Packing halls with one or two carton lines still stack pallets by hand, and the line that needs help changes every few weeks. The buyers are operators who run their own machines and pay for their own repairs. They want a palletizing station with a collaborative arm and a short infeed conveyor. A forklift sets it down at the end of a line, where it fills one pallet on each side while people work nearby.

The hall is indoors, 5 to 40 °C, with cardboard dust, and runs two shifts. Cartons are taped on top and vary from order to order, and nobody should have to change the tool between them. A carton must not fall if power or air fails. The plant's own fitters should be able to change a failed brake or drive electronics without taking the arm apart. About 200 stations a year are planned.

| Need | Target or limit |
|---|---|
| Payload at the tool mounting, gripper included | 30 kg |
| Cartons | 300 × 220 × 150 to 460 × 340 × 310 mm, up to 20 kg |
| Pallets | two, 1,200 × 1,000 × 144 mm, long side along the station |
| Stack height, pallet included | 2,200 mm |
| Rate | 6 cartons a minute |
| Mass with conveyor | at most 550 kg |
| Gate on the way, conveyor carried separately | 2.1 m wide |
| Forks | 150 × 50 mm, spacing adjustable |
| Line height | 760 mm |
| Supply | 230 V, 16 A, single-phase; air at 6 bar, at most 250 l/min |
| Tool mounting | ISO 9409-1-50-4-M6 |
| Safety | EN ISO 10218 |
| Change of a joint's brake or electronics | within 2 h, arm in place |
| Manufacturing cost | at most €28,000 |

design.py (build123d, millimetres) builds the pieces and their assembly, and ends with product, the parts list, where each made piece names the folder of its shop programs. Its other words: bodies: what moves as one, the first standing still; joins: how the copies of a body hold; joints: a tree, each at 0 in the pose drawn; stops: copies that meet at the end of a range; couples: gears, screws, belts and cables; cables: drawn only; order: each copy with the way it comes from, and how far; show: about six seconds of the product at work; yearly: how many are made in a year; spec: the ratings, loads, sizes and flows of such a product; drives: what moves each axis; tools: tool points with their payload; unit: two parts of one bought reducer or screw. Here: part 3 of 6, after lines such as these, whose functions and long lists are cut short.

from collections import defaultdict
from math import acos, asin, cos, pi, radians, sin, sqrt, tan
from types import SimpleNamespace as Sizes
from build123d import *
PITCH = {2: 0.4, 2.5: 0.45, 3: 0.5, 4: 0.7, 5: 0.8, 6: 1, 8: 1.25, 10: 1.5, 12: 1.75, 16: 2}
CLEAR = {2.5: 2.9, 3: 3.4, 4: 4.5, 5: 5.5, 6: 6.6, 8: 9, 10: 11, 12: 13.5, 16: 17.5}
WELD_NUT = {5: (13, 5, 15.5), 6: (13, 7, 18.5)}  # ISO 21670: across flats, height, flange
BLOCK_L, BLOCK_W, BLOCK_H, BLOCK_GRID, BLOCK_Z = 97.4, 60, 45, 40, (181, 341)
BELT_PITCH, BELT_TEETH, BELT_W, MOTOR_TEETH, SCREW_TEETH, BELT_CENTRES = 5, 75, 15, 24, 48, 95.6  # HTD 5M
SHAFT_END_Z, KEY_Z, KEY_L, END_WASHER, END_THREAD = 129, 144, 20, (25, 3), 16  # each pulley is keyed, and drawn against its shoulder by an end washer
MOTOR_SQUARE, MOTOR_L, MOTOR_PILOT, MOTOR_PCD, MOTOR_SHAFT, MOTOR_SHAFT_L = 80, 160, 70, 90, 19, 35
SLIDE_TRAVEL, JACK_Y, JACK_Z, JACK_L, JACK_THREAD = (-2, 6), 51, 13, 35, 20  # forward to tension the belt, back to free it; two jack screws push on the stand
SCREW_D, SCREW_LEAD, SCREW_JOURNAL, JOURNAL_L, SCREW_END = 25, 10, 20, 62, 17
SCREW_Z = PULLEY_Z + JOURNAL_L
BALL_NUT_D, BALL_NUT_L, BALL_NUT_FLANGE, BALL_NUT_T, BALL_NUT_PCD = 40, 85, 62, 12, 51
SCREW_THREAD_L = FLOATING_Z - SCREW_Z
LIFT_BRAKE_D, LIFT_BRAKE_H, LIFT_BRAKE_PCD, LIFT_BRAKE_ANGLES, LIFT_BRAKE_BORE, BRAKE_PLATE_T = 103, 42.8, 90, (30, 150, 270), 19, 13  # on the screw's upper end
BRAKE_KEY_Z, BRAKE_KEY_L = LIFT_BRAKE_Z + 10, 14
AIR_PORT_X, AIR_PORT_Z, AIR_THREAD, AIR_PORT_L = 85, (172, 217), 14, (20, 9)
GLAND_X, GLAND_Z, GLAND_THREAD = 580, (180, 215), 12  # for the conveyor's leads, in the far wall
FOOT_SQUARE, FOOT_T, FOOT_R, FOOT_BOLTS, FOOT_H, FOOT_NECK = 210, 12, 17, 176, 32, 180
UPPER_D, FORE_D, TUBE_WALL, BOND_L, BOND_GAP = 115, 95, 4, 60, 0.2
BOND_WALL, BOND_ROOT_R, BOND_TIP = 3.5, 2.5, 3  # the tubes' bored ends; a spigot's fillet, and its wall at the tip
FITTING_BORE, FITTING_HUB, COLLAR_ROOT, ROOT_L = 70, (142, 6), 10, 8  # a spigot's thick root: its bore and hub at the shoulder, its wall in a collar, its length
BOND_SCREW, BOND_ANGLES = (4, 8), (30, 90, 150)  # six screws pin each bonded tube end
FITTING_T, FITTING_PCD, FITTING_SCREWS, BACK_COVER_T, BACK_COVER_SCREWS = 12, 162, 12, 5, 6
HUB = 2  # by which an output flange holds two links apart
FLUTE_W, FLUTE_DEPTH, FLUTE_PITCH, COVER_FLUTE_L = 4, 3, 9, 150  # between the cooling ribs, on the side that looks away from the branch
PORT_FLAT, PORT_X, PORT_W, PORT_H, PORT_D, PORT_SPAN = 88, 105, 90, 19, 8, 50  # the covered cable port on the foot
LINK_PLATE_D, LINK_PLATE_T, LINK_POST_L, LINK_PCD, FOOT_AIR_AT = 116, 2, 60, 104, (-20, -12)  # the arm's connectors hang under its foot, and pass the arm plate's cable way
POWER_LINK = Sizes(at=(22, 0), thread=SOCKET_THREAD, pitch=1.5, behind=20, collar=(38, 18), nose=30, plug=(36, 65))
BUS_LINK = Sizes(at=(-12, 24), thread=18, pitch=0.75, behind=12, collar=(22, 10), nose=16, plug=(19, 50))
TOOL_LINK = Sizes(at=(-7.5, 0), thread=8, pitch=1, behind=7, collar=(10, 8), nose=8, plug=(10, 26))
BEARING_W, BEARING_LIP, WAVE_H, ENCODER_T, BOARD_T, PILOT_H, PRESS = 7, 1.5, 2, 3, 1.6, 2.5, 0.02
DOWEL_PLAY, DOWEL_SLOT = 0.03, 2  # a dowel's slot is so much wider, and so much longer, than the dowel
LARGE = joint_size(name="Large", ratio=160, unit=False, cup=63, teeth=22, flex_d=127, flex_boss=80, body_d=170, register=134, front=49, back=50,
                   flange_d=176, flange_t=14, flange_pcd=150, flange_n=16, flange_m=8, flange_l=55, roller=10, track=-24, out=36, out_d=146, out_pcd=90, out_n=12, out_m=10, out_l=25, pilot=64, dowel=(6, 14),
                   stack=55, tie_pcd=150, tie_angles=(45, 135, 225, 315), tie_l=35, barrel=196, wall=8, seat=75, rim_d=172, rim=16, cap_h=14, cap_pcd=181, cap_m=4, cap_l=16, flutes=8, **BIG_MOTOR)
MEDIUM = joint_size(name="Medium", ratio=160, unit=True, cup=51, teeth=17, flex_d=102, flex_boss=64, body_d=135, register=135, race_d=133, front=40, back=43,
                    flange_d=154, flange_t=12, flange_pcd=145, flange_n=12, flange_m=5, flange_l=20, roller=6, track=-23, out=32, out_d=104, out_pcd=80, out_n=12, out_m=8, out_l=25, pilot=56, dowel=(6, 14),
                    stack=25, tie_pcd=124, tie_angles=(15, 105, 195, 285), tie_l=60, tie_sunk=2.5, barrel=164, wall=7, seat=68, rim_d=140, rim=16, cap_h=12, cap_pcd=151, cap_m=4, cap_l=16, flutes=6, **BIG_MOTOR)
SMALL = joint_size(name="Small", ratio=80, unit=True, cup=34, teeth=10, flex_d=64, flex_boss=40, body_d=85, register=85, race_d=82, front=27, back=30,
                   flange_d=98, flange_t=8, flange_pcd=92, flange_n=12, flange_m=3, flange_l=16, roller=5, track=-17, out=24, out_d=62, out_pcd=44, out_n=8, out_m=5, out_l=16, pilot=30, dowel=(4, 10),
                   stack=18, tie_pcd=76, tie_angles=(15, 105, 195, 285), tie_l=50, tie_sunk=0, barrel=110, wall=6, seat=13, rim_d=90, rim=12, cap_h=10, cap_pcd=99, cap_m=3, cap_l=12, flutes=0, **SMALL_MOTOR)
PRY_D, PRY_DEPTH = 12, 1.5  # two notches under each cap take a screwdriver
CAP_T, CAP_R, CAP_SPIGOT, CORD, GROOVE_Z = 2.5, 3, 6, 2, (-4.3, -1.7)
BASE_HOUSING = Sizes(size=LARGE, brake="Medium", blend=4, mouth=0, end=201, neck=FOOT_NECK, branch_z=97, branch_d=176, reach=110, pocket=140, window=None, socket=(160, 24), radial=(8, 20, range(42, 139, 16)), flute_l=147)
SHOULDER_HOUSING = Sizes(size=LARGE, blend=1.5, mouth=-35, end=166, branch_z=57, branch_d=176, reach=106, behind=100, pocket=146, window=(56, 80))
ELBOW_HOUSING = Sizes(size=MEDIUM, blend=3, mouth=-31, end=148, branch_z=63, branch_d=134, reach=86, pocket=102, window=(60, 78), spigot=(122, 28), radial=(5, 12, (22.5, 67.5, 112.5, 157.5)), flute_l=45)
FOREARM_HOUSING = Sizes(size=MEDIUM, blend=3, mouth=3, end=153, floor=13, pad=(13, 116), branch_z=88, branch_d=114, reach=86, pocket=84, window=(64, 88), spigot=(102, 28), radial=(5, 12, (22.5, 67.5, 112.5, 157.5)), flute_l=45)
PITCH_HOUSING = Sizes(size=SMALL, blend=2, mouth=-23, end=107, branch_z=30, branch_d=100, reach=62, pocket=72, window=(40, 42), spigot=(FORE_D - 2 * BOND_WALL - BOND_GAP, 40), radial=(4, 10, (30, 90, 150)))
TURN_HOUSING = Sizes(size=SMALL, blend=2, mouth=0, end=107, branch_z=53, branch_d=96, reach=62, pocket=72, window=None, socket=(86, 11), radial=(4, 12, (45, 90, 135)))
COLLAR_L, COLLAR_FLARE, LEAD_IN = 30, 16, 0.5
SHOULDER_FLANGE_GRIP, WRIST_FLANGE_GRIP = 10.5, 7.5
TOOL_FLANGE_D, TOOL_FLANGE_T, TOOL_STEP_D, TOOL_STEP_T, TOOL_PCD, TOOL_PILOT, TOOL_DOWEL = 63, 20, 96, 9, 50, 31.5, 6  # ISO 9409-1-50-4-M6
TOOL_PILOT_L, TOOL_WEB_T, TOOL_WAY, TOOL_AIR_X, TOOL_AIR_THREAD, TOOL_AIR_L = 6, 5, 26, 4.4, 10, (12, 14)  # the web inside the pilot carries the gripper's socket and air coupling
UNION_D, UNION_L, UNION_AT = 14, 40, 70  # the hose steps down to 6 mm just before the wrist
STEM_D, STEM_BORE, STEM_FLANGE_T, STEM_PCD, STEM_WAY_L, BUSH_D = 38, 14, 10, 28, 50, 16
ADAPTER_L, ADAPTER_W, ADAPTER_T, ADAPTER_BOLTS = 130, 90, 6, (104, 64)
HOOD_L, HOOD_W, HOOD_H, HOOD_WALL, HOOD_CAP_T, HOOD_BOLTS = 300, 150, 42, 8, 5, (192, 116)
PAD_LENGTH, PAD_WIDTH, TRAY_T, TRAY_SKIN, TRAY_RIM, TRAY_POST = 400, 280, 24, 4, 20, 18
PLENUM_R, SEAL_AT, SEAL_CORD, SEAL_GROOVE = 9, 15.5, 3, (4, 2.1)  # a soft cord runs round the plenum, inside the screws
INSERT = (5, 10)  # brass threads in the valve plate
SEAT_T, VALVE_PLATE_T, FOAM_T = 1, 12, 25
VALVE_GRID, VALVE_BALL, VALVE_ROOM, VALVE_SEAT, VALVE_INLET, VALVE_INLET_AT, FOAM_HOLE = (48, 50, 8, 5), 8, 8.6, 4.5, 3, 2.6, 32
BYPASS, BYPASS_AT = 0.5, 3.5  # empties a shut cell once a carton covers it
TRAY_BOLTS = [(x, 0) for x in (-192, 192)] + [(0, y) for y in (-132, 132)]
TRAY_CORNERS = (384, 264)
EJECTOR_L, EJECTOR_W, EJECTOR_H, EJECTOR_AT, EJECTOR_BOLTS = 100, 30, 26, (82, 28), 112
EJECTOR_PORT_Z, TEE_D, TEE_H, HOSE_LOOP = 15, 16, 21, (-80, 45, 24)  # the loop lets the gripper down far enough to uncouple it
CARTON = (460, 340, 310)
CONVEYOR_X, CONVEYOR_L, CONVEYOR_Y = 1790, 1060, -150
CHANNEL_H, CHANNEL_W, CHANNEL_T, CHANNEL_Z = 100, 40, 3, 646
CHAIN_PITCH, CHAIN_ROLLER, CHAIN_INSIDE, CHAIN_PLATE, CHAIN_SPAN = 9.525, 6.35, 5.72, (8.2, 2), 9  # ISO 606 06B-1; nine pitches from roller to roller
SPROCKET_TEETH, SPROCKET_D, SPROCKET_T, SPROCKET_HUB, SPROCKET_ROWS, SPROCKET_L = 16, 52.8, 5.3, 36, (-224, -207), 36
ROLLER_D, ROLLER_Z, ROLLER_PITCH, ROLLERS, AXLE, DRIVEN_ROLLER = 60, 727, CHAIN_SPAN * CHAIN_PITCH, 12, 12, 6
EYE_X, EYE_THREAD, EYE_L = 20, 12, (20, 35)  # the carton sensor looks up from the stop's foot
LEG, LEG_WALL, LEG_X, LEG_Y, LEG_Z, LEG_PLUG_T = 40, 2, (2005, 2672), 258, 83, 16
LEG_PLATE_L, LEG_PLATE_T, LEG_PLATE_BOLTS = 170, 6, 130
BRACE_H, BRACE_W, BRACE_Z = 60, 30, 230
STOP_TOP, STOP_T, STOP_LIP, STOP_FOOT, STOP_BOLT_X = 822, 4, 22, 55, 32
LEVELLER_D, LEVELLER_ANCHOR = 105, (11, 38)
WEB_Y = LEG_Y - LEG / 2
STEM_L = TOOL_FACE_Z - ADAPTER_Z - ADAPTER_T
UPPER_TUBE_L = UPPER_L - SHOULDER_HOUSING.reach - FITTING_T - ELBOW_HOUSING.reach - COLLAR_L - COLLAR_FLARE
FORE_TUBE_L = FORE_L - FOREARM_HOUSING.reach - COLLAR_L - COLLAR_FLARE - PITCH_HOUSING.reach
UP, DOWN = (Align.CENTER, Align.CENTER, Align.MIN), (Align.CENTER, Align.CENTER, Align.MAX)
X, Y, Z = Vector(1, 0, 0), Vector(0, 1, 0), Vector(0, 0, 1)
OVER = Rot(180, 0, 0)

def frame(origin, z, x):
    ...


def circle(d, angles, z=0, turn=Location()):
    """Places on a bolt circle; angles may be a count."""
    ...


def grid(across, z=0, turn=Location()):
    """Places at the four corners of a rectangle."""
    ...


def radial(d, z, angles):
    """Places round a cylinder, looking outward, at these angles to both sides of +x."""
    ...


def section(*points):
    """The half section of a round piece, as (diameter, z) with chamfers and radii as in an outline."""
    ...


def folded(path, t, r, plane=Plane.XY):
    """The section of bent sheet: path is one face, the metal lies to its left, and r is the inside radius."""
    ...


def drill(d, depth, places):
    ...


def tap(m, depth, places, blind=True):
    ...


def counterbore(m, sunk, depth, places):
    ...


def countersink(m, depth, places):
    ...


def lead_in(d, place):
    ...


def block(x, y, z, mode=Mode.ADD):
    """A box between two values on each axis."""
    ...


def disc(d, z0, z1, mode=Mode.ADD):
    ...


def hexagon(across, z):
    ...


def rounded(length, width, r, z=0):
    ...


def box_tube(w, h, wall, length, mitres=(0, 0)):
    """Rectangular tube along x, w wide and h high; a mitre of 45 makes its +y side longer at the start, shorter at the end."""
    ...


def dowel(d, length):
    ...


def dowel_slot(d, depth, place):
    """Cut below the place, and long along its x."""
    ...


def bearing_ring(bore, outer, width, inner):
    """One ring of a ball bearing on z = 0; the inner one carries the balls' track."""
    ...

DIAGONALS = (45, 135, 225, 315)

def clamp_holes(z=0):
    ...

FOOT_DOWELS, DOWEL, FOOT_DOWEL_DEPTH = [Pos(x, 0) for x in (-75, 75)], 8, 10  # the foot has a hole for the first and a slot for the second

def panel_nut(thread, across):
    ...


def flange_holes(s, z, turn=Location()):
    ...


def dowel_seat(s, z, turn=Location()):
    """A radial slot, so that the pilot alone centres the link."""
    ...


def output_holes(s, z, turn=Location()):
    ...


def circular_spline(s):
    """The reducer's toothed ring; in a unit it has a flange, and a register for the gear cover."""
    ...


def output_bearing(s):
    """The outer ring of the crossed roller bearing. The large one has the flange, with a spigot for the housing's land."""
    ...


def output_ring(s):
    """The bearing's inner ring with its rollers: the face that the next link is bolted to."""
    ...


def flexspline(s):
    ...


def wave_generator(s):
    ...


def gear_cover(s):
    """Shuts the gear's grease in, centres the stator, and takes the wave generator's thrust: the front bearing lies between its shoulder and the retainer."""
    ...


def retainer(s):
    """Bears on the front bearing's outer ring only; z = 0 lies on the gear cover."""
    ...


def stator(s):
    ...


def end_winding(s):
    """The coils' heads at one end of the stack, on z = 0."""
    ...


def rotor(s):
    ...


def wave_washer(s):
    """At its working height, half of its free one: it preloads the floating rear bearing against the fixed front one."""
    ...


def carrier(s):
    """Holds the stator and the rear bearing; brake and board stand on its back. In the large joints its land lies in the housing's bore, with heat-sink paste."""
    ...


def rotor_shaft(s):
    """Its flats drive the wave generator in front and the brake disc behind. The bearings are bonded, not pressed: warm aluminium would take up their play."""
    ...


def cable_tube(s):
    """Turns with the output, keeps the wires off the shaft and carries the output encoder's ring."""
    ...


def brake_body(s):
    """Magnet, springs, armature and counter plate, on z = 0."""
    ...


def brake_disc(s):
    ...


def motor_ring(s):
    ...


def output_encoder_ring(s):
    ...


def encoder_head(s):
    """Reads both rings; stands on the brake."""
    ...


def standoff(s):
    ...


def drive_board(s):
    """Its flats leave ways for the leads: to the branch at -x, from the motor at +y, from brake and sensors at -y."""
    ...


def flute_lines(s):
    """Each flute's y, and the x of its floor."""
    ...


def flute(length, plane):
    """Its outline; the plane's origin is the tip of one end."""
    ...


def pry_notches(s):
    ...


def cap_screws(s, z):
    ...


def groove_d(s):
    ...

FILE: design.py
def cap(s):
    """Seats on z = 0; a greased O-ring seals its spigot."""
    spigot, inside = s.rim_d - 0.1, s.rim_d - 8
    with BuildPart() as lid:
        revolve(section((0, s.cap_h), (s.barrel, s.cap_h, -CAP_R), (s.barrel, 0, 0.5), (spigot, 0), (spigot, GROOVE_Z[1]), (groove_d(s), GROOVE_Z[1]), (groove_d(s), GROOVE_Z[0]), (spigot, GROOVE_Z[0]), (spigot, -CAP_SPIGOT, 0.5),
                        (inside, -CAP_SPIGOT), (inside, s.cap_h - CAP_T, -1), (0, s.cap_h - CAP_T)), Axis.Z)
        counterbore(s.cap_m, s.cap_m + 0.5, s.cap_h, cap_screws(s, s.cap_h))
        drill(PRY_D, PRY_DEPTH, pry_notches(s))
        for y, floor in flute_lines(s):
            extrude(flute(4 * FLUTE_DEPTH, Plane((floor, y, 0))), s.cap_h, mode=Mode.SUBTRACT)
    return lid.part


def cap_seal(s):
    with BuildPart() as ring:
        Torus((groove_d(s) + CORD) / 2, CORD / 2)
    return ring.part


def skirt_d(s):
    return s.flange_d + 0.6


def seam_ring(s):
    """Pressed into a housing's mouth at z = 0 and shut in by the next link; covers the reducer's screws and closes the gap."""
    with BuildPart() as ring:
        revolve(section((s.out_d + 1, -2.4), (s.barrel - 3, -2.4, 0.5), (s.barrel - 3, 0), (skirt_d(s) + 0.08, 0), (skirt_d(s) + 0.08, 5, 0.5), (skirt_d(s) - 6, 5), (skirt_d(s) - 6, -0.2), (s.out_d + 1, -0.2)), Axis.Z)
    return ring.part


def band(s):
    """Pressed over a reducer's flange where the housing has no skirt, and shut in by the next link."""
    bore, lip = s.flange_d - 0.09, (s.race_d if s.unit else s.out_d) + 1
    with BuildPart() as sleeve:
        revolve(section((bore, 0, 0.3), (s.flange_d + 4, 0, 0.3), (s.flange_d + 4, 1 - s.out, 0.5), (lip, 1 - s.out), (lip, 3 - s.out), (bore, 3 - s.out)), Axis.Z)
    return sleeve.part


def make_large_circular_spline():
    return circular_spline(LARGE)


def make_large_output_ring():
    return output_ring(LARGE)


def make_large_flexspline():
    return flexspline(LARGE)


def make_large_wave_generator():
    return wave_generator(LARGE)


def make_large_output_bearing():
    return output_bearing(LARGE)


def make_large_gear_cover():
    return gear_cover(LARGE)


def make_large_retainer():
    return retainer(LARGE)

def make_large_rotor_shaft():
    return rotor_shaft(LARGE)


def make_large_rotor():
    return rotor(LARGE)


def make_large_shaft_bearing_inner_ring():
    return bearing_ring(LARGE.journal, LARGE.bearing_d, BEARING_W, True)


def make_large_shaft_bearing_outer_ring():
    return bearing_ring(LARGE.journal, LARGE.bearing_d, BEARING_W, False)


def make_large_carrier():
    return carrier(LARGE)


def make_large_stator():
    return stator(LARGE)


def make_large_end_winding():
    return end_winding(LARGE)


def make_large_wave_washer():
    return wave_washer(LARGE)


def make_large_cable_tube():
    return cable_tube(LARGE)


def make_large_tube_bearing_inner_ring():
    return bearing_ring(LARGE.tube_end, *LARGE.tube_bearing, True)


def make_large_tube_bearing_outer_ring():
    return bearing_ring(LARGE.tube_end, *LARGE.tube_bearing, False)


def make_large_brake():
    return brake_body(LARGE)


def make_large_brake_disc():
    return brake_disc(LARGE)


def make_large_motor_encoder_ring():
    return motor_ring(LARGE)


def make_large_output_encoder_ring():
    return output_encoder_ring(LARGE)


def make_large_encoder_head():
    return encoder_head(LARGE)


def make_large_standoff():
    return standoff(LARGE)


def make_large_drive_board():
    return drive_board(LARGE)


def make_large_cap():
    return cap(LARGE)


def make_large_cap_seal():
    return cap_seal(LARGE)


def make_large_output_dowel():
    return dowel(*LARGE.dowel)


def make_large_band():
    return band(LARGE)


def make_large_seam_ring():
    return seam_ring(LARGE)


def make_medium_circular_spline():
    return circular_spline(MEDIUM)


def make_medium_output_ring():
    return output_ring(MEDIUM)


def make_medium_flexspline():
    return flexspline(MEDIUM)


def make_medium_wave_generator():
    return wave_generator(MEDIUM)


def make_medium_output_bearing():
    return output_bearing(MEDIUM)


def make_medium_gear_cover():
    return gear_cover(MEDIUM)


def make_medium_rotor_shaft():
    return rotor_shaft(MEDIUM)


def make_medium_rotor():
    return rotor(MEDIUM)


def make_medium_carrier():
    return carrier(MEDIUM)


def make_medium_stator():
    return stator(MEDIUM)


def make_medium_end_winding():
    return end_winding(MEDIUM)


def make_medium_cable_tube():
    return cable_tube(MEDIUM)


def make_medium_brake():
    return brake_body(MEDIUM)


def make_medium_brake_disc():
    return brake_disc(MEDIUM)


def make_medium_cap():
    return cap(MEDIUM)


def make_medium_cap_seal():
    return cap_seal(MEDIUM)


def make_medium_seam_ring():
    return seam_ring(MEDIUM)


def make_small_circular_spline():
    return circular_spline(SMALL)


def make_small_output_ring():
    return output_ring(SMALL)


def make_small_flexspline():
    return flexspline(SMALL)


def make_small_wave_generator():
    return wave_generator(SMALL)


def make_small_output_bearing():
    return output_bearing(SMALL)


def make_small_gear_cover():
    return gear_cover(SMALL)


def make_small_retainer():
    return retainer(SMALL)


def make_small_rotor_shaft():
    return rotor_shaft(SMALL)


def make_small_rotor():
    return rotor(SMALL)


def make_small_shaft_bearing_inner_ring():
    return bearing_ring(SMALL.journal, SMALL.bearing_d, BEARING_W, True)


def make_small_shaft_bearing_outer_ring():
    return bearing_ring(SMALL.journal, SMALL.bearing_d, BEARING_W, False)


def make_small_carrier():
    return carrier(SMALL)


def make_small_stator():
    return stator(SMALL)


def make_small_end_winding():
    return end_winding(SMALL)


def make_small_wave_washer():
    return wave_washer(SMALL)


def make_small_cable_tube():
    return cable_tube(SMALL)


def make_small_tube_bearing_inner_ring():
    return bearing_ring(SMALL.tube_end, *SMALL.tube_bearing, True)


def make_small_tube_bearing_outer_ring():
    return bearing_ring(SMALL.tube_end, *SMALL.tube_bearing, False)


def make_small_brake():
    return brake_body(SMALL)


def make_small_brake_disc():
    return brake_disc(SMALL)


def make_small_motor_encoder_ring():
    return motor_ring(SMALL)


def make_small_output_encoder_ring():
    return output_encoder_ring(SMALL)


def make_small_encoder_head():
    return encoder_head(SMALL)


def make_small_standoff():
    return standoff(SMALL)


def make_small_drive_board():
    return drive_board(SMALL)


def make_small_cap():
    return cap(SMALL)


def make_small_cap_seal():
    return cap_seal(SMALL)


def make_small_seam_ring():
    return seam_ring(SMALL)


def make_small_output_dowel():
    return dowel(*SMALL.dowel)


def make_small_band():
    return band(SMALL)


# ======== Housings and links


def branch(h, out=0):
    """On a housing's branch, so far beyond its face: z looks outward, x along the barrel."""
    return frame((-h.reach - out, 0, h.branch_z), -X, Z)


def rear_branch(h):
    return frame((h.behind, 0, h.branch_z), X, Z)


def housing_skin(h):
    """The outside of the casting."""
    d = h.size.barrel
    lower = [(h.neck, h.mouth), (h.neck, 40, -10), (d, 48, -10)] if hasattr(h, "neck") else [(d, h.mouth)]
    with BuildPart() as skin:
        revolve(section((0, h.mouth), *lower, (d, h.end), (0, h.end)), Axis.Z)
        with Locations(branch(h)):
            disc(h.branch_d, -h.reach - getattr(h, "behind", 0), 0)
        fillet([e for e in skin.edges() if e.geom_type not in (GeomType.LINE, GeomType.CIRCLE)], h.blend)
    return skin.part


def housing_room(h, stock=0):
    """The inside, with so much stock left in its machined bores."""
    s, inner = h.size, h.size.barrel - 2 * h.size.wall
    if hasattr(h, "floor"):
        lower = [(0, h.floor), (inner, h.floor, -6)]
    else:
        register, bore = (d + 0.04 - 2 * stock for d in (s.register, s.body_d))
        skirt = [(0, h.mouth), (skirt_d(s) - 2 * stock, h.mouth), (skirt_d(s) - 2 * stock, -stock), (register, -stock)] if h.mouth else [(0, 0), (register, 0)]
        land = [] if s.unit else [(register, s.teeth0 + stock), (bore, s.teeth0 + stock)]
        lower = skirt + land + [(bore, s.seat - 10 * stock / (inner - s.body_d)), (inner, s.seat + 5, -3)]
    with BuildPart() as pocket:
        with Locations(branch(h)):
            disc(h.pocket, -h.reach - getattr(h, "behind", 0), getattr(h, "spigot", (0, 0))[1])
        if h.window:  # the barrel's wall runs on behind the branch, with a way for the wires
            disc(s.barrel, h.mouth, h.end, Mode.SUBTRACT)
            with Locations(frame((0, 0, h.window[1]), -X, Z)):
                disc(h.window[0], -getattr(h, "behind", 0), h.reach)
    with BuildPart() as room:
        revolve(section(*lower, (inner, h.end - s.rim - 5, -3), (s.rim_d - 2 * stock, h.end - s.rim + 10 * stock / (inner - s.rim_d)), (s.rim_d - 2 * stock, h.end), (0, h.end)), Axis.Z)
        if hasattr(h, "pad"):  # no reducer stiffens this barrel, so its wall is so much thicker behind the branch, up to this height
            (t, top), flare = h.pad, h.end - h.pad[1]
            revolve(Pos(t, 0) * section(*lower, (inner, top, -6), (inner + 2 * flare, h.end), (0, h.end)), Axis((t, 0, 0), Z), mode=Mode.INTERSECT)
        add(pocket.part)
    return room.part


def radial_screws(h, d):
    """Round the branch, on a diameter d: through its socket's wall, or into its spigot."""
    along = -h.socket[1] / 2 if hasattr(h, "socket") else h.spigot[1] / 2
    return [branch(h) * p for p in radial(d, along, h.radial[2])]


SUNK = 0.3  # countersunk heads on a round face
SPOT_FACE, SPOT_DEPTH = 16, 2  # under screw heads on a cast face


def housing(h):
    s = h.size
    with BuildPart() as case:
        add(housing_skin(h))
        if hasattr(h, "spigot"):
            revolve(branch(h) * section((0, 0), (h.spigot[0], 0), (h.spigot[0], h.spigot[1], LEAD_IN), (0, h.spigot[1])), Axis(branch(h).position, -X))
        if hasattr(h, "floor"):  # hub and pilot toward the reducer
            revolve(section((0, -PILOT_H), (s.pilot - 0.04, -PILOT_H, LEAD_IN), (s.pilot - 0.04, 0), (s.out_d, 0), (s.out_d, h.mouth), (0, h.mouth)), Axis.Z)
        add(housing_room(h), mode=Mode.SUBTRACT)
        lead_in(s.rim_d, Pos(0, 0, h.end))
        tap(s.cap_m, s.cap_l - s.cap_h + s.cap_m + 2, cap_screws(s, h.end))
        if hasattr(h, "floor"):
            drill(s.tube_d, h.floor + PILOT_H, [Pos(0, 0, h.floor)])
            drill(CLEAR[s.out_m], h.floor, output_holes(s, h.floor))
            drill(SPOT_FACE, SPOT_DEPTH, output_holes(s, h.floor))
            dowel_seat(s, 0, OVER)
        else:
            lead_in(s.register + 0.04, OVER)
            if h.mouth:
                lead_in(skirt_d(s), Pos(0, 0, h.mouth) * OVER)
            if s.unit:
                tap(s.flange_m, s.flange_l - s.flange_t + 2, flange_holes(s, 0, OVER))
            else:
                drill(CLEAR[s.flange_m], s.teeth0, flange_holes(s, 0, OVER))
        for y, floor in flute_lines(s) * hasattr(h, "flute_l"):
            extrude(flute(h.flute_l + FLUTE_W, Plane((floor, y, h.end - h.flute_l), x_dir=Z, z_dir=X)), 2 * FLUTE_DEPTH, mode=Mode.SUBTRACT)
        if hasattr(h, "socket"):
            drill(h.socket[0], h.socket[1], [branch(h)])
            lead_in(h.socket[0], branch(h))
            countersink(h.radial[0], (h.branch_d - h.socket[0]) / 2 + 1, radial_screws(h, h.branch_d - 2 * SUNK))
        elif hasattr(h, "spigot"):
            tap(h.radial[0], (h.spigot[0] - h.pocket) / 2 + 1, radial_screws(h, h.spigot[0]), blind=False)
        else:
            tap(6, 12, [branch(h) * p for p in circle(FITTING_PCD, FITTING_ANGLES)])
            drill(h.pocket + 4, 4, [branch(h)])
            lead_in(h.pocket + 4, branch(h))
            tap(3, 7, [rear_branch(h) * p for p in circle(FITTING_PCD, BACK_COVER_ANGLES)])
    return case.part


FITTING_ANGLES = [15 + 360 * k / FITTING_SCREWS for k in range(FITTING_SCREWS)]
BACK_COVER_ANGLES = [30 + 360 * k / BACK_COVER_SCREWS for k in range(BACK_COVER_SCREWS)]


def make_base_housing():
    return housing(BASE_HOUSING)


def make_shoulder_housing():
    return housing(SHOULDER_HOUSING)


def make_elbow_housing():
    return housing(ELBOW_HOUSING)


def make_forearm_housing():
    return housing(FOREARM_HOUSING)


def make_pitch_housing():
    return housing(PITCH_HOUSING)


def make_turn_housing():
    return housing(TURN_HOUSING)


FOOT_GRIP, FOOT_POCKET, FOOT_FLARE = 10.5, 124, 14
PORT = frame((-PORT_FLAT, 0, FOOT_T + PORT_H / 2), -X, Y)


def port_screws(z=0):
    return [Pos(side * PORT_SPAN / 2, 0, z) for side in (-1, 1)]


def make_foot():
    """Its top is bolted to the base reducer's output."""
    s, top = LARGE, FOOT_H
    with BuildPart() as foot:
        revolve(section((s.tube_d + 8, top - FOOT_GRIP), (FOOT_POCKET, top - FOOT_GRIP, -2), (FOOT_POCKET, 0), (2 * FOOT_SQUARE, 0), (2 * FOOT_SQUARE, FOOT_T), (FOOT_NECK, FOOT_T, -FOOT_FLARE), (FOOT_NECK, top, 0.5),
                        (s.pilot - 0.04, top), (s.pilot - 0.04, top + PILOT_H, 0.5), (s.tube_d + 8, top + PILOT_H)), Axis.Z)
        extrude(rounded(FOOT_SQUARE, FOOT_SQUARE, FOOT_R), 2 * top, mode=Mode.INTERSECT)
        drill(CLEAR[s.out_m], FOOT_GRIP, output_holes(s, top))
        drill(CLEAR[12], FOOT_T, grid((FOOT_BOLTS, FOOT_BOLTS), FOOT_T))
        drill(DOWEL + DOWEL_PLAY, FOOT_DOWEL_DEPTH, [FOOT_DOWELS[0] * OVER])
        dowel_slot(DOWEL, FOOT_DOWEL_DEPTH, FOOT_DOWELS[1] * OVER)
        dowel_seat(s, top)
        block((-PORT_FLAT, -FOOT_SQUARE), (-FOOT_SQUARE, FOOT_SQUARE), (FOOT_T, top), Mode.SUBTRACT)
        drill(PORT_D, PORT_FLAT - FOOT_POCKET / 2 + 5, [frame((-PORT_FLAT, 0, FOOT_T + PORT_D / 2 + 1), -X, Y)])
        tap(4, 14, [PORT * p for p in port_screws()])
        tap(4, FOOT_GRIP, link_posts(top), blind=False)
    return foot.part


def link_posts(z, turn=Location()):
    return circle(LINK_PCD, 3, z, turn)


def make_connector_plate():
    with BuildPart() as plate:
        disc(LINK_PLATE_D, 0, LINK_PLATE_T)
        drill(CLEAR[4], LINK_PLATE_T, link_posts(LINK_PLATE_T))
        for at, thread in ((POWER_LINK.at, POWER_LINK.thread), (BUS_LINK.at, BUS_LINK.thread), (FOOT_AIR_AT, AIR_THREAD)):
            drill(thread + 0.3, LINK_PLATE_T, [Pos(*at, LINK_PLATE_T)])
    return plate.part


def make_connector_post():
    with BuildPart() as post:
        extrude(hexagon(7, 0), LINK_POST_L)
        disc(4, -8, 0)
        drill(4, 8, [Pos(0, 0, LINK_POST_L)])
    return post.part


def panel_connector(c):
    """Its collar stands on the wall, at z = 0. The contacts, and the key that lets the plug in one way only, are left off"""
    d, height = c.collar
    with BuildPart() as shell:
        revolve(section((0, -c.behind), (c.thread, -c.behind, 0.5), (c.thread, 0), (d, 0), (d, height, 0.3), (c.nose, height), (c.nose, 1), (0, 1)), Axis.Z)
    return shell.part


def cable_plug(c):
    """As it sits in its connector."""
    (d, length), height = c.plug, c.collar[1]
    with BuildPart() as plug:
        revolve(section((0, 2), (c.nose, 2, 0.5), (c.nose, height), (d, height), (d, height + 0.7 * length), (0.7 * d, height + length), (0, height + length)), Axis.Z)
    return plug.part


def make_power_inlet():
    return panel_connector(POWER_LINK)


def make_power_plug():
    return cable_plug(POWER_LINK)


def make_bus_inlet():
    return panel_connector(BUS_LINK)


def make_bus_plug():
    return cable_plug(BUS_LINK)


def make_tool_socket():
    return panel_connector(TOOL_LINK)


def make_tool_plug():
    return cable_plug(TOOL_LINK)


def make_tool_coupling():
    """The arm's hose turns freely in its end at -z; its bearing is left off"""
    behind, height = TOOL_AIR_L
    with BuildPart() as coupling:
        revolve(section((6, -behind), (TOOL_AIR_THREAD, -behind, 0.5), (TOOL_AIR_THREAD, 0), (12, 0), (12, height, 0.5), (6, height)), Axis.Z)
    return coupling.part


def make_hose_union():
    with BuildPart() as union:
        revolve(section((6, 0), (UNION_D - 2, 0, 1), (UNION_D - 2, UNION_L / 2), (UNION_D, UNION_L / 2), (UNION_D, UNION_L, 1), (8, UNION_L), (8, UNION_L / 2), (6, UNION_L / 2)), Axis.Z)
    return union.part


def make_port_cover():
    """Shuts the foot's cable port, which this station doesn't use."""
    t = PORT_X - PORT_FLAT
    with BuildPart() as cover:
        extrude(rounded(PORT_W, PORT_H, 2), t)
        counterbore(4, 9, t, port_screws(t))
    return cover.part


def output_flange(s, h, grip):
    """Bolted to a reducer's output at z = 0; its rim goes into the socket of housing h."""
    d, low, (m, length, angles) = h.socket[0] - 0.06, -HUB - h.socket[1], h.radial
    with BuildPart() as flange:
        revolve(section((s.tube_d, low, 1), (d, low, 0.8), (d, -HUB, 0.5), (s.out_d, -HUB), (s.out_d, 0), (s.pilot - 0.04, 0), (s.pilot - 0.04, PILOT_H, 0.5), (s.tube_d, PILOT_H)), Axis.Z)
        counterbore(s.out_m, -low - grip, -low, output_holes(s, low, OVER))
        tap(m, length - (h.branch_d - d) / 2 + 2.5, radial(d, -HUB - h.socket[1] / 2, angles))
        dowel_seat(s, 0)
    return flange.part


def make_shoulder_flange():
    return output_flange(LARGE, BASE_HOUSING, SHOULDER_FLANGE_GRIP)


def make_wrist_flange():
    return output_flange(SMALL, TURN_HOUSING, WRIST_FLANGE_GRIP)


def make_tool_flange():
    s, low, web = SMALL, -TOOL_FLANGE_T, TOOL_PILOT_L - TOOL_FLANGE_T
    with BuildPart() as flange:
        revolve(section((0, web), (TOOL_PILOT, web), (TOOL_PILOT, low, 0.3), (TOOL_FLANGE_D, low, 0.5), (TOOL_FLANGE_D, -TOOL_STEP_T), (TOOL_STEP_D, -TOOL_STEP_T, 2), (TOOL_STEP_D, 0, 0.5),
                        (s.pilot - 0.04, 0), (s.pilot - 0.04, PILOT_H, 0.5), (TOOL_WAY, PILOT_H), (TOOL_WAY, web + TOOL_WEB_T), (0, web + TOOL_WEB_T)), Axis.Z)
        for at, thread in ((TOOL_LINK.at, TOOL_LINK.thread), ((TOOL_AIR_X, 0), TOOL_AIR_THREAD)):  # both with a pitch of 1
            tap(thread, TOOL_WEB_T, [Pos(*at, web) * OVER], blind=False)
        counterbore(s.out_m, TOOL_FLANGE_T - WRIST_FLANGE_GRIP, TOOL_FLANGE_T, output_holes(s, low, OVER))
        tap(6, 12, circle(TOOL_PCD, DIAGONALS, low, OVER))
        drill(TOOL_DOWEL + 0.03, 7, circle(TOOL_PCD, [0], low, OVER))
        dowel_seat(s, 0)
    return flange.part


def make_back_cover():
    with BuildPart() as cover:
        disc(SHOULDER_HOUSING.branch_d, 0, BACK_COVER_T)
        countersink(3, BACK_COVER_T, circle(FITTING_PCD, BACK_COVER_ANGLES, BACK_COVER_T))
        for y, _ in flute_lines(LARGE):
            extrude(flute(COVER_FLUTE_L, Plane((-COVER_FLUTE_L / 2, y, BACK_COVER_T))), -FLUTE_DEPTH, mode=Mode.SUBTRACT)
    return cover.part


def bond_screws(d, z):
    return radial(d, z, BOND_ANGLES)


def bond_spigot(tube, z, bore):
    """The section of a spigot for a link's tube, from its fillet at z round to the bore of its root. It tapers toward the tip, which evens out the load on the glue."""
    d = tube - 2 * BOND_WALL - BOND_GAP
    return [(d, z, -BOND_ROOT_R), (d, z + BOND_L, 1), (d - 2 * BOND_TIP, z + BOND_L), (bore, z + ROOT_L)]


def make_shoulder_fitting():
    h, (hub, depth), spigot = SHOULDER_HOUSING, FITTING_HUB, bond_spigot(UPPER_D, FITTING_T, FITTING_BORE)
    with BuildPart() as fitting:
        revolve(section((FITTING_BORE, -depth, 1), (hub, -depth, 0.5), (hub, -3.5), (h.pocket + 3.94, -3.5, 0.5), (h.pocket + 3.94, 0), (h.branch_d, 0, 0.5), (h.branch_d, FITTING_T, 1.5), *spigot), Axis.Z)
        counterbore(6, 6.5, FITTING_T, circle(FITTING_PCD, FITTING_ANGLES, FITTING_T))
        tap(BOND_SCREW[0], 6, bond_screws(spigot[0][0], FITTING_T + BOND_L / 2))
    return fitting.part


def collar_bore(tube):
    return tube - 2 * BOND_WALL - 2 * COLLAR_ROOT


def collar(h, tube):
    """Flares from a link's tube to the branch of housing h, whose face is z = 0."""
    bore, neck = h.spigot[0] + 0.06, COLLAR_L + COLLAR_FLARE
    spigot = bond_spigot(tube, neck, collar_bore(tube))
    with BuildPart() as fitting:
        revolve(section((bore, 0, 0.5), (h.branch_d, 0, 0.5), (h.branch_d, COLLAR_L, -12), (tube, neck), *spigot, (collar_bore(tube), neck - 5), (bore, h.spigot[1] + 1)), Axis.Z)
        countersink(h.radial[0], (h.branch_d - bore) / 2 + 1, radial(h.branch_d - 2 * SUNK, h.spigot[1] / 2, h.radial[2]))
        tap(BOND_SCREW[0], COLLAR_ROOT, bond_screws(spigot[0][0], neck + BOND_L / 2), blind=False)
    return fitting.part


def make_upper_collar():
    return collar(ELBOW_HOUSING, UPPER_D)


def make_forearm_collar():
    return collar(FOREARM_HOUSING, FORE_D)


def link_tube(d, length):
    """Its section. Both ends are bored for the glue line, and chamfered to clear a spigot's fillet."""
    end = [(d - 2 * TUBE_WALL, BOND_L + 7), (d - 2 * BOND_WALL, BOND_L + 2), (d - 2 * BOND_WALL, 0, BOND_ROOT_R), (d, 0)]
    return section(*end, *[(size, length - z, *edge) for size, z, *edge in end[::-1]])


def make_upper_tube():
    with BuildPart() as tube:
        revolve(link_tube(UPPER_D, UPPER_TUBE_L), Axis.Z)
        for z in (BOND_L / 2, UPPER_TUBE_L - BOND_L / 2):
            countersink(BOND_SCREW[0], TUBE_WALL + 1, bond_screws(UPPER_D - 2 * SUNK, z))
    return tube.part


def make_forearm_tube():
    """z = 0 is its wrist end."""
    h = PITCH_HOUSING
    with BuildPart() as tube:
        revolve(link_tube(FORE_D, FORE_TUBE_L), Axis.Z)
        countersink(h.radial[0], TUBE_WALL + 1, radial(FORE_D - 2 * SUNK, h.spigot[1] / 2, h.radial[2]))
        countersink(BOND_SCREW[0], TUBE_WALL + 1, bond_screws(FORE_D - 2 * SUNK, FORE_TUBE_L - BOND_L / 2))
    return tube.part


# ======== Gripper

EJECTORS = [Pos(side * EJECTOR_AT[0], side * EJECTOR_AT[1]) * Rot(0, 0, 90 - 90 * side) for side in (-1, 1)]
SWITCH_AT, RELEASE_AT = Pos(-115, 30), Pos(70, -30)  # vacuum switch and release valve
HOOD_CAP_SCREWS = [Pos(y, HOOD_H / 2 - 4, 0) for y in ((HOOD_WALL - HOOD_W) / 2, (HOOD_W - HOOD_WALL) / 2)]
HOOD_ENDS = [frame((side * HOOD_L / 2, 0, 0), X * side, Y * side) for side in (-1, 1)]


def valves(z=0):
    dx, dy, nx, ny = VALVE_GRID
    return [Pos((i - (nx - 1) / 2) * dx, (j - (ny - 1) / 2) * dy, z) for i in range(nx) for j in range(ny)]


def tray_screws(z):
    return [Pos(x, y, z) for x, y in TRAY_BOLTS] + grid(TRAY_CORNERS, z)


def ejector_screws(z):
    return [e * Pos(x, 0, z) for e in EJECTORS for x in (-EJECTOR_BOLTS / 2, EJECTOR_BOLTS / 2)]


def make_stem():
    """z = 0 lies on the tool flange; the wide end of its bore takes the plug and the air coupling."""
    with BuildPart() as stem:
        revolve(section((STEM_BORE, -STEM_L), (STEM_D, -STEM_L, 0.5), (STEM_D, -STEM_FLANGE_T), (TOOL_FLANGE_D, -STEM_FLANGE_T, 1), (TOOL_FLANGE_D, 0, 0.5), (TOOL_PILOT - 0.04, 0), (TOOL_PILOT - 0.04, 4, 0.5),
                        (TOOL_WAY, 4), (TOOL_WAY, 6 - STEM_WAY_L), (STEM_BORE, -STEM_WAY_L)), Axis.Z)
        drill(CLEAR[6], STEM_FLANGE_T, circle(TOOL_PCD, DIAGONALS))
        drill(TOOL_DOWEL - PRESS, STEM_FLANGE_T, circle(TOOL_PCD, [0]))
        tap(5, 15, circle(STEM_PCD, 4, -STEM_L, OVER))
    return stem.part


def make_tool_dowel():
    return dowel(TOOL_DOWEL, 12)


def make_adapter_plate():
    with BuildPart() as plate:
        extrude(rounded(ADAPTER_L, ADAPTER_W, 8), ADAPTER_T)
        drill(BUSH_D, ADAPTER_T, [Pos(0, 0, ADAPTER_T)])
        countersink(5, ADAPTER_T, circle(STEM_PCD, 4, 0, OVER))
        drill(CLEAR[6], ADAPTER_T, grid(ADAPTER_BOLTS, ADAPTER_T))
    return plate.part


def make_hose_bush():
    with BuildPart() as bush:
        revolve(section((STEM_BORE - 1, 0, -0.5), (BUSH_D + 0.4, 0, 0.5), (BUSH_D + 0.4, ADAPTER_T, 0.5), (STEM_BORE - 1, ADAPTER_T, -0.5)), Axis.Z)
    return bush.part


def make_ejector_hood():
    with BuildPart() as hood:
        block((-HOOD_L / 2, HOOD_L / 2), (-HOOD_W / 2, HOOD_W / 2), (0, HOOD_H))
        block((-HOOD_L, HOOD_L), (HOOD_WALL - HOOD_W / 2, HOOD_W / 2 - HOOD_WALL), (0, HOOD_H - HOOD_WALL), Mode.SUBTRACT)
        drill(24, HOOD_WALL, [Pos(0, 0, HOOD_H)])
        tap(6, HOOD_WALL, grid(ADAPTER_BOLTS, HOOD_H), blind=False)
        drill(CLEAR[6], HOOD_WALL, grid(HOOD_BOLTS, HOOD_H))
        tap(4, 9, [end * p for end in HOOD_ENDS for p in HOOD_CAP_SCREWS])
    return hood.part


def make_hood_cap():
    with BuildPart() as cap:
        extrude(Pos(0, HOOD_H / 2) * rounded(HOOD_W, HOOD_H, 2), HOOD_CAP_T)
        drill(CLEAR[4], HOOD_CAP_T, [p * Pos(0, 0, HOOD_CAP_T) for p in HOOD_CAP_SCREWS])
        drill(14, HOOD_CAP_T, [Pos(EJECTOR_AT[1], EJECTOR_H / 2, HOOD_CAP_T)])  # exhaust
    return cap.part


def tray_posts():
    """They keep the plenum from closing under vacuum, and take the screws from above."""
    return grid(HOOD_BOLTS) + ejector_screws(0) + [Pos()]


def seal_line(out=0):
    """Length, width and corner radius of a line so far outside the middle of the plenum's seal."""
    return PAD_LENGTH - 2 * (SEAL_AT - out), PAD_WIDTH - 2 * (SEAL_AT - out), PLENUM_R + TRAY_RIM - SEAL_AT + out


def make_plenum_seal():
    path = rounded(*seal_line()).face().outer_wire()
    with BuildPart() as ring:
        with BuildSketch(Plane(path @ 0, z_dir=path % 0)):
            Circle(SEAL_CORD / 2)
        sweep(path=path)
    return ring.part


def make_gripper_body():
    with BuildPart() as tray:
        extrude(rounded(PAD_LENGTH, PAD_WIDTH, 6), TRAY_T)
        with BuildSketch():  # plenum
            RectangleRounded(PAD_LENGTH - 2 * TRAY_RIM, PAD_WIDTH - 2 * TRAY_RIM, PLENUM_R)
            with Locations(*tray_posts()):
                Circle(TRAY_POST / 2, mode=Mode.SUBTRACT)
        extrude(amount=TRAY_T - TRAY_SKIN, mode=Mode.SUBTRACT)
        extrude(rounded(*seal_line(SEAL_GROOVE[0] / 2)) - rounded(*seal_line(-SEAL_GROOVE[0] / 2)), SEAL_GROOVE[1], dir=Z, mode=Mode.SUBTRACT)
        drill(CLEAR[5], TRAY_T, [Pos(x, y, TRAY_T) for x, y in TRAY_BOLTS])
        countersink(5, TRAY_T, grid(TRAY_CORNERS, TRAY_T))
        tap(6, 15, grid(HOOD_BOLTS, TRAY_T) + [Pos(0, 0, TRAY_T)])
        tap(4, 10, ejector_screws(TRAY_T))
        drill(14, TRAY_SKIN, [e * Pos(0, 0, TRAY_T) for e in EJECTORS])
        tap(5, TRAY_SKIN, [SWITCH_AT * Pos(0, 0, TRAY_T)], blind=False)
        tap(8, TRAY_SKIN, [RELEASE_AT * Pos(0, 0, TRAY_T)], blind=False)
    return tray.part


def make_seat_sheet():
    with BuildPart() as sheet:  # 5 l/min through the 7.8 mm2 round a ball lift it, and it shuts the hole of its uncovered cell
        extrude(rounded(PAD_LENGTH, PAD_WIDTH, 6), SEAT_T)
        drill(VALVE_SEAT, SEAT_T, valves(SEAT_T))
        drill(BYPASS, SEAT_T, [p * Pos(BYPASS_AT, 0) for p in valves(SEAT_T)])
        drill(CLEAR[5], SEAT_T, tray_screws(SEAT_T))
    return sheet.part


VALVE_FLOOR = 2


def make_valve_plate():
    with BuildPart() as plate:
        extrude(rounded(PAD_LENGTH, PAD_WIDTH, 6), VALVE_PLATE_T)
        drill(VALVE_ROOM, VALVE_PLATE_T - VALVE_FLOOR, valves(VALVE_PLATE_T))
        drill(VALVE_INLET, VALVE_PLATE_T, [p * Pos(VALVE_INLET_AT, 0) for p in valves(VALVE_PLATE_T)])  # off centre, so that a resting ball leaves it open
        drill(INSERT[0] + 1, VALVE_PLATE_T, tray_screws(VALVE_PLATE_T))
    return plate.part


def make_valve_plate_insert():
    m, length = INSERT
    with BuildPart() as insert:
        disc(m + 1, -length, 0)
        Hole(m / 2)
    return insert.part


def make_foam_pad():
    with BuildPart() as foam:
        extrude(rounded(PAD_LENGTH, PAD_WIDTH, 6), FOAM_T)
        drill(FOAM_HOLE, FOAM_T, valves(FOAM_T))
    return foam.part


def make_valve_ball():
    with BuildPart() as ball:
        Sphere(VALVE_BALL / 2)
    return ball.part


def make_ejector():
    """Air enters at -x and leaves at +x; it draws through the port in its underside, which has its own seal and a non-return flap."""
    with BuildPart() as ejector:
        extrude(rounded(EJECTOR_BOLTS + 12, EJECTOR_W, 4), 4)
        extrude(rounded(EJECTOR_L, EJECTOR_W, 4), EJECTOR_H)
        drill(14, EJECTOR_H / 2, [OVER])
        drill(12, EJECTOR_L - 20, [frame((EJECTOR_L / 2, 0, EJECTOR_PORT_Z), X, Y)])
        drill(3, EJECTOR_L, [frame((EJECTOR_L / 2, 0, EJECTOR_PORT_Z), X, Y)])
        drill(CLEAR[4], 4, [Pos(x, 0, 4) for x in (-EJECTOR_BOLTS / 2, EJECTOR_BOLTS / 2)])
    return ejector.part


def make_vacuum_switch():
    with BuildPart() as switch:
        disc(5, -4, 0)
        extrude(hexagon(12, 0), 6)
        disc(16, 6, 24)
        disc(2, -4, 8, Mode.SUBTRACT)
    return switch.part


def make_release_valve():
    with BuildPart() as valve:
        disc(8, -4, 0)
        extrude(hexagon(17, 0), 8)
        disc(20, 8, 28)
        disc(4, -4, 6, Mode.SUBTRACT)
    return valve.part


def make_air_tee():
    with BuildPart() as tee:
        disc(6, -8, 0)
        extrude(hexagon(14, 0), 6)
        disc(TEE_D, 6, TEE_H)
        drill(4, TEE_D / 2, [frame((-TEE_D / 2, 0, EJECTOR_PORT_Z), -X, Y)])
        drill(4, TEE_D, [frame((0, TEE_D / 2, EJECTOR_PORT_Z), Y, X)])
    return tee.part


def make_carton():
    with BuildPart() as carton:
        Box(*CARTON, align=DOWN)
        with Locations((0, 0, -5)):
            Box(*(side - 10 for side in CARTON), align=DOWN, mode=Mode.SUBTRACT)
    return carton.part

# ======== Conveyor

ROLLER_X = [(k - (ROLLERS - 1) / 2) * ROLLER_PITCH for k in range(ROLLERS)]
CONVEYOR_MID = CONVEYOR_X + CONVEYOR_L / 2
LEG_X_OFF = (LEG_X[1] - LEG_X[0]) / 2
LEG_L = CHANNEL_Z - LEG_PLATE_T - LEG_Z - LEG_PLUG_T
CHANNEL_BOLT_Y = CHANNEL_W / 2 + 3
LEG_PLATE_HOLES = [Pos(x, CHANNEL_BOLT_Y - LEG / 2) for x in (-LEG_PLATE_BOLTS / 2, LEG_PLATE_BOLTS / 2)]


def make_conveyor_rail():
    """Its web's inner face lies on y = 0 and its flanges point to +y; it serves for either side."""
    holes = [side * (x + u - CONVEYOR_MID) for x in LEG_X for u in (-LEG_PLATE_BOLTS / 2, LEG_PLATE_BOLTS / 2) for side in (-1, 1)]
    holes += [side * (CONVEYOR_L / 2 - STOP_BOLT_X) for side in (-1, 1)]
    with BuildPart() as rail:
        extrude(folded([(CHANNEL_W, CHANNEL_H), (0, CHANNEL_H), (0, 0), (CHANNEL_W, 0)], CHANNEL_T, CHANNEL_T, Plane.YZ), CONVEYOR_L / 2, both=True)
        drill(AXLE + 0.3, CHANNEL_T, [frame((x, 0, ROLLER_Z - CHANNEL_Z), -Y, X) for x in ROLLER_X])
        drill(CLEAR[8], CHANNEL_T, [Pos(x, CHANNEL_BOLT_Y, CHANNEL_T) for x in holes])
    return rail.part


def make_stop_plate():
    """Its face toward the cartons lies on x = 0, and its foot under the rails."""
    t, top = STOP_T, STOP_TOP - CHANNEL_Z
    with BuildPart() as stop:
        extrude(folded([(-STOP_LIP - t, top), (0, top), (0, 0), (STOP_FOOT, 0)][::-1], t, t, Plane.XZ), WEB_Y + CHANNEL_W, both=True)
        drill(CLEAR[8], t, [Pos(STOP_BOLT_X + t, side * (WEB_Y + CHANNEL_BOLT_Y)) for side in (-1, 1)])
        drill(EYE_THREAD + 0.3, t, [Pos(EYE_X, 0)])
    return stop.part


def make_leg():
    return box_tube(LEG, LEG, LEG_WALL, LEG_L)


def make_long_brace():
    return box_tube(BRACE_W, BRACE_H, LEG_WALL, 2 * LEG_X_OFF - LEG)


def make_cross_brace():
    return box_tube(BRACE_W, BRACE_H, LEG_WALL, 2 * LEG_Y - LEG)


def make_leg_plate():
    """+y looks outward."""
    with BuildPart() as plate:
        extrude(rounded(LEG_PLATE_L, LEG + 6, 4), LEG_PLATE_T)
        drill(CLEAR[8], LEG_PLATE_T, [p * Pos(0, 0, LEG_PLATE_T) for p in LEG_PLATE_HOLES])
    return plate.part


def make_leg_plug():
    with BuildPart() as plug:
        extrude(rounded(LEG, LEG, 2 * LEG_WALL), LEG_PLUG_T)
        tap(16, LEG_PLUG_T, [Pos(0, 0, LEG_PLUG_T)], blind=False)
    return plug.part


def make_leveller_base():
    with BuildPart() as base:
        revolve(section((0, 0), (LEVELLER_D, 0), (LEVELLER_D, 12, -5), (44, 30, -5), (16, 30), (16, 14), (0, 14)), Axis.Z)
        drill(LEVELLER_ANCHOR[0], 30, [Pos(0, LEVELLER_ANCHOR[1], 30)])
    return base.part


def make_leveller_stud():
    with BuildPart() as stud:
        revolve(section((0, 14), (16, 14), (16, 130, 1), (0, 130)), Axis.Z)
        extrude(hexagon(19, 32), 10)
    return stud.part


SPROCKET_R = CHAIN_PITCH / 2 / sin(pi / SPROCKET_TEETH)


def sprocket(z):
    seat, flank = CHAIN_ROLLER / 2 + 0.08, 4
    with BuildSketch(Plane.XY.offset(z)) as teeth:
        Circle(SPROCKET_D / 2)
        with PolarLocations(SPROCKET_R, SPROCKET_TEETH):
            Circle(seat, mode=Mode.SUBTRACT)
            Polygon((0, -seat), (flank, -seat - flank * tan(radians(30))), (flank, seat + flank * tan(radians(30))), (0, seat), align=None, mode=Mode.SUBTRACT)
    return teeth.sketch


def make_roller():
    """Tube with a ball bearing in each end, along z, and a double sprocket on the near one."""
    end = WEB_Y - 4
    start = SPROCKET_L - end
    with BuildPart() as roller:
        disc(SPROCKET_HUB, -end, start)
        for z in SPROCKET_ROWS:
            extrude(sprocket(z), SPROCKET_T / 2, both=True)
        revolve(section((0, start), (ROLLER_D, start, -3), (ROLLER_D, end, -3), (0, end)), Axis.Z)
        disc(ROLLER_D - 3, start + 8, end - 14, Mode.SUBTRACT)
        disc(15.1, -end, end, Mode.SUBTRACT)
    return roller.part


def make_motor_roller():
    return make_roller()


def axle(beyond):
    half = [(15, WEB_Y - 3.9), (20, WEB_Y - 3.9), (20, WEB_Y), (AXLE, WEB_Y), (AXLE, WEB_Y + beyond, 1), (0, WEB_Y + beyond)]
    return section(*half, *[(p[0], -p[1], *p[2:]) for p in half[::-1]])


def make_roller_axle():
    with BuildPart() as rod:
        revolve(axle(8), Axis.Z)
    return rod.part


MOTOR_AXLE_END = 17


def make_motor_roller_axle():
    with BuildPart() as rod:
        revolve(axle(MOTOR_AXLE_END), Axis.Z)
        disc(54, -20, 200)  # motor and gear
    return rod.part


def make_chain():
    """Round two sprockets, the first on the origin; the link plates of each side are drawn as one band"""
    (height, t), span = CHAIN_PLATE, ROLLER_PITCH
    straight = [(k * CHAIN_PITCH, side * SPROCKET_R) for k in range(1, CHAIN_SPAN) for side in (-1, 1)]
    wrap = [360 * k / SPROCKET_TEETH for k in range(-SPROCKET_TEETH // 4, SPROCKET_TEETH // 4 + 1)]
    with BuildPart() as chain:
        with BuildSketch(Plane.XY.offset(CHAIN_INSIDE / 2), Plane.XY.offset(-CHAIN_INSIDE / 2 - t)):
            with Locations((span / 2, 0)):
                SlotCenterToCenter(span, 2 * SPROCKET_R + height)
                SlotCenterToCenter(span, 2 * SPROCKET_R - height, mode=Mode.SUBTRACT)
        extrude(amount=t)
        with Locations(*straight, *[end * p for end in (Rot(0, 0, 180), Pos(span, 0)) for p in circle(2 * SPROCKET_R, wrap)]):
            Cylinder(CHAIN_ROLLER / 2, CHAIN_INSIDE + t)
    return chain.part


def make_carton_sensor():
    with BuildPart() as sensor:
        revolve(section((0, -EYE_L[0]), (EYE_THREAD, -EYE_L[0], 1), (EYE_THREAD, EYE_L[1], 0.5), (0, EYE_L[1])), Axis.Z)
    return sensor.part


def make_sensor_nut():
    return panel_nut(EYE_THREAD, 17)


# ======== What each piece is

BLACK, WHITE, GREY, SILVER, YELLOW = "#1d1d1d paint", "#f5f5ea paint", "#b4b5b2 paint", "#c9cacc paint", "#ddd544 paint"
GLOSS_BLACK = "#141414 paint"
STEEL, DEEP_DRAW, ALUMINIUM, CASTING, ACETAL = "mild steel S235", "steel DC01", "aluminium 6061-T6", "aluminium A356", "acetal (POM)"
PIECES = {}


def made(material, finish, *names):
    for name in names:
        PIECES[name] = {"folder": name.lower().replace(" ", "_"), "material": material, "finish": finish}


def bought(name, sold_as, material, finish, grams, threads=(), **more):
    PIECES[name] = {"bought": sold_as, "material": material, "finish": finish, "grams": grams, **({"threads": list(threads)} if threads else {}), **more}


def tapped(m, depth, places, male=False, pitch=None):
    """Threads that run from each place along its -z."""
    return [{"male": male, "d": m, "pitch": pitch or PITCH[m], "from": list(p.position), "to": list((p * Pos(0, 0, -depth)).position)} for p in places]


def stud(m, length, z=0, pitch=None):
    return tapped(m, length, [Pos(0, 0, z)], True, pitch)


made(STEEL, BLACK, "Front beam", "Front rail", "Middle rail", "Rear rail", "Fork sleeve", "Rear beam", "Wing beam", "Wing end", "Deck", "Anchor bracket", "Mast pad",
     "Mast foot", "Upright", "Rail bed", "Gusset", "Head plate", "Loop bar", "Carriage plate", "Column", "Column end", "Column flange", "Arm plate")
made("steel C45", "blackened steel", "Brake plate")
made(ALUMINIUM, "aluminium", "Bearing stand", "Motor slide", "Nut bracket")
made(DEEP_DRAW, WHITE, "Console shell", "Console top", "Console floor", "Bulkhead", "Door frame", "Door", "Door rib", "Side cover", "Far side cover", "Seam strip", "Roof tab", "Front roof", "Rear roof", "Rear cover")
made(STEEL, WHITE, "Backplate post")
made(STEEL, "zinc steel", "Backplate")
made("foam", "#303030 foam", "Door gasket", "Foam pad")
made(CASTING, SILVER, "Base housing", "Shoulder housing", "Elbow housing", "Forearm housing", "Pitch housing", "Turn housing")
made(ALUMINIUM, SILVER, "Foot", "Port cover", "Back cover", "Shoulder fitting", "Large cap", "Medium cap", "Small cap", "Large band", "Small band", "Tool flange", "Stem")
made(ALUMINIUM, "aluminium", "Shoulder flange", "Wrist flange", "Large carrier", "Medium carrier", "Small carrier", "Large cable tube", "Medium cable tube", "Small cable tube",
     "Large gear cover", "Medium gear cover", "Small gear cover", "Heat block", "Adapter plate", "Ejector hood", "Gripper body", "Seat sheet")
made("silicone", "#8a9ab8 rubber", "Gap pad")
made("aluminium 7075-T6", "aluminium", "Large rotor shaft", "Medium rotor shaft", "Small rotor shaft")
made(ALUMINIUM, GLOSS_BLACK, "Upper tube", "Forearm tube", "Upper collar", "Forearm collar", "Hood cap")
made(ACETAL, "#bfc1c4 plastic", "Large seam ring", "Medium seam ring", "Small seam ring")
made("ABS", "#303030 plastic", "Valve plate")
made("FR4", "green", "Large drive board", "Small drive board")
made(STEEL, GREY, "Conveyor rail", "Leg", "Long brace", "Cross brace", "Leg plate", "Leg plug")
made(STEEL, YELLOW, "Stop plate")
made("galvanised steel DX51D", "zinc steel", "Hatch", "Connector plate")
made(DEEP_DRAW, "blackened steel", "Large retainer", "Small retainer")

GUIDE, SPINDLE = "profile rail and carriage 30, standard, 920 long, 38.7 kN", f"ball screw and nut 25 x 10, thread {SCREW_THREAD_L} long, 29 kN, ends turned and keyed"
FIXED, FLOATING, SERVO = "ball screw support bearing unit FK20 with lock nut", "ball screw support bearing unit FF20", "AC servo motor 80 mm, 750 W, 230 V, 2.4 N m, with 24 V holding brake and absolute encoder"
bought("Lift rail", GUIDE, "bearing steel", "ground steel", 4110)
bought("Lift block", GUIDE, "bearing steel", "ground steel", 880, tapped(8, 12, grid((BLOCK_GRID, BLOCK_GRID), BLOCK_H)))
bought("Ball screw", SPINDLE, "bearing steel", "bright steel", 3230,
       stud(SCREW_D, SCREW_THREAD_L, SCREW_THREAD_L, SCREW_LEAD) + stud(SCREW_JOURNAL, 15, 15 - JOURNAL_L, 1) + tapped(6, END_THREAD, [Pos(0, 0, SHAFT_END_Z - SCREW_Z) * OVER]))
bought("Ball nut", SPINDLE, "bearing steel", "grey steel", 572, tapped(SCREW_D, BALL_NUT_L, [Pos(0, 0, BALL_NUT_L - BALL_NUT_T)], pitch=SCREW_LEAD))
bought("Fixed support", FIXED, "steel", "blackened steel", 920)
bought("Fixed support sleeve", FIXED, "bearing steel", "bright steel", 270)
bought("Screw lock nut", FIXED, "steel", "blackened steel", 50, tapped(SCREW_JOURNAL, 11, [Pos(0, 0, 11)], pitch=1))
bought("Floating support", FLOATING, "steel", "blackened steel", 380)
bought("Floating support ring", FLOATING, "bearing steel", "bright steel", 50)
bought("Lift motor", SERVO, "aluminium", "black paint", 2300)
bought("Lift motor shaft", SERVO, "steel", "bright steel", 1100, tapped(6, END_THREAD, [Pos(0, 0, -MOTOR_SHAFT_L) * OVER]))
bought("Motor pulley", f"timing pulley HTD 5M, {MOTOR_TEETH} teeth, 15 mm belt, bore {MOTOR_SHAFT} with keyway", "steel", "blackened steel", 165)
bought("Screw pulley", f"timing pulley HTD 5M, {SCREW_TEETH} teeth, 15 mm belt, bore {SCREW_END} with keyway", "aluminium 6061", "aluminium", 260)
for key, width, length, grams in (("Motor key", 6, KEY_L, 5.3), ("Screw key", 5, KEY_L, 3.7), ("Brake key", 6, BRAKE_KEY_L, 3.6)):
    bought(key, f"shaft key {width} x {width} x {length} with round ends, DIN 6885 form A", "steel C45", "bright steel", grams)
bought("End washer", "shaft end washer 6.4 x 25 x 3", "steel C45", "zinc steel", 10.8)
LIFT_BRAKE = f"spring-applied brake 8 N m, 24 V, bore {LIFT_BRAKE_BORE}, {LIFT_BRAKE_D} x {LIFT_BRAKE_H}"  # the raised load turns the screw with 2.4 N m
bought("Lift brake", LIFT_BRAKE, "steel", "blackened steel", 1356)
bought("Lift brake disc", LIFT_BRAKE, "aluminium with friction lining", "#8a6a44 plastic", 144)
bought("Belt", f"timing belt round-tooth {BELT_PITCH} mm, {BELT_W} wide, endless, {BELT_PITCH * BELT_TEETH} long, {BELT_TEETH} teeth", "rubber", "black rubber", 18, flexible=True)
bought("Buffer", "rubber buffer 25 x 20 with stud M6", "rubber", "black rubber", 20, stud(6, 10))
bought("Limit sensor", "inductive proximity switch for all metals, block 18 mm, 24 V PNP, 5 mm range", "PBT", "#e07818 plastic", 35)
bought("Cable clamp", "split cable clamp, 4 ways, with rubber insert", "PA6", "black plastic", 26, tapped(4, 13, [p * OVER for p in clamp_holes()]))
for name, standard in (("Jack screw", f"ISO4026 M8x{JACK_L}"), ("Slide washer", "ISO7089 M8"), ("Bearing washer", "ISO7089 M6"), ("Dowel", "ISO2338 8x20"), ("Tool dowel", "ISO2338 6x12"), ("Gland", f"GLAND M{GLAND_THREAD}"),
                       ("Valve plate insert", "INSERT M{}x{}".format(*INSERT)), *[(f"{s.kit} output dowel", "ISO2338 {}x{}".format(*s.dowel)) for s in (LARGE, SMALL)]):
    PIECES[name] = {"bought": standard}
for m, (_, height, _) in WELD_NUT.items():
    bought(f"Weld nut M{m}", f"hexagon weld nut with flange ISO 21670 M{m}, unplated", "steel", "steel", height, tapped(m, height, [Pos(0, 0, height)]))

bought("Controller", "robot controller 24 V 40 W, CAN and Ethernet, 32 inputs and 32 outputs", "aluminium", "#3a3d42 paint", 1400)
bought("Lift drive", "AC servo drive 230 V 750 W with safe torque off and brake output", "PC-ABS V0", "#2b2b2b plastic", 1300)
bought("Braking shunt", "braking shunt regulator 48 V 400 W with resistor and thermal cut-out", "aluminium", "aluminium", 600)
bought("Mains filter", "mains filter 250 V 20 A", "steel", "zinc steel", 350)
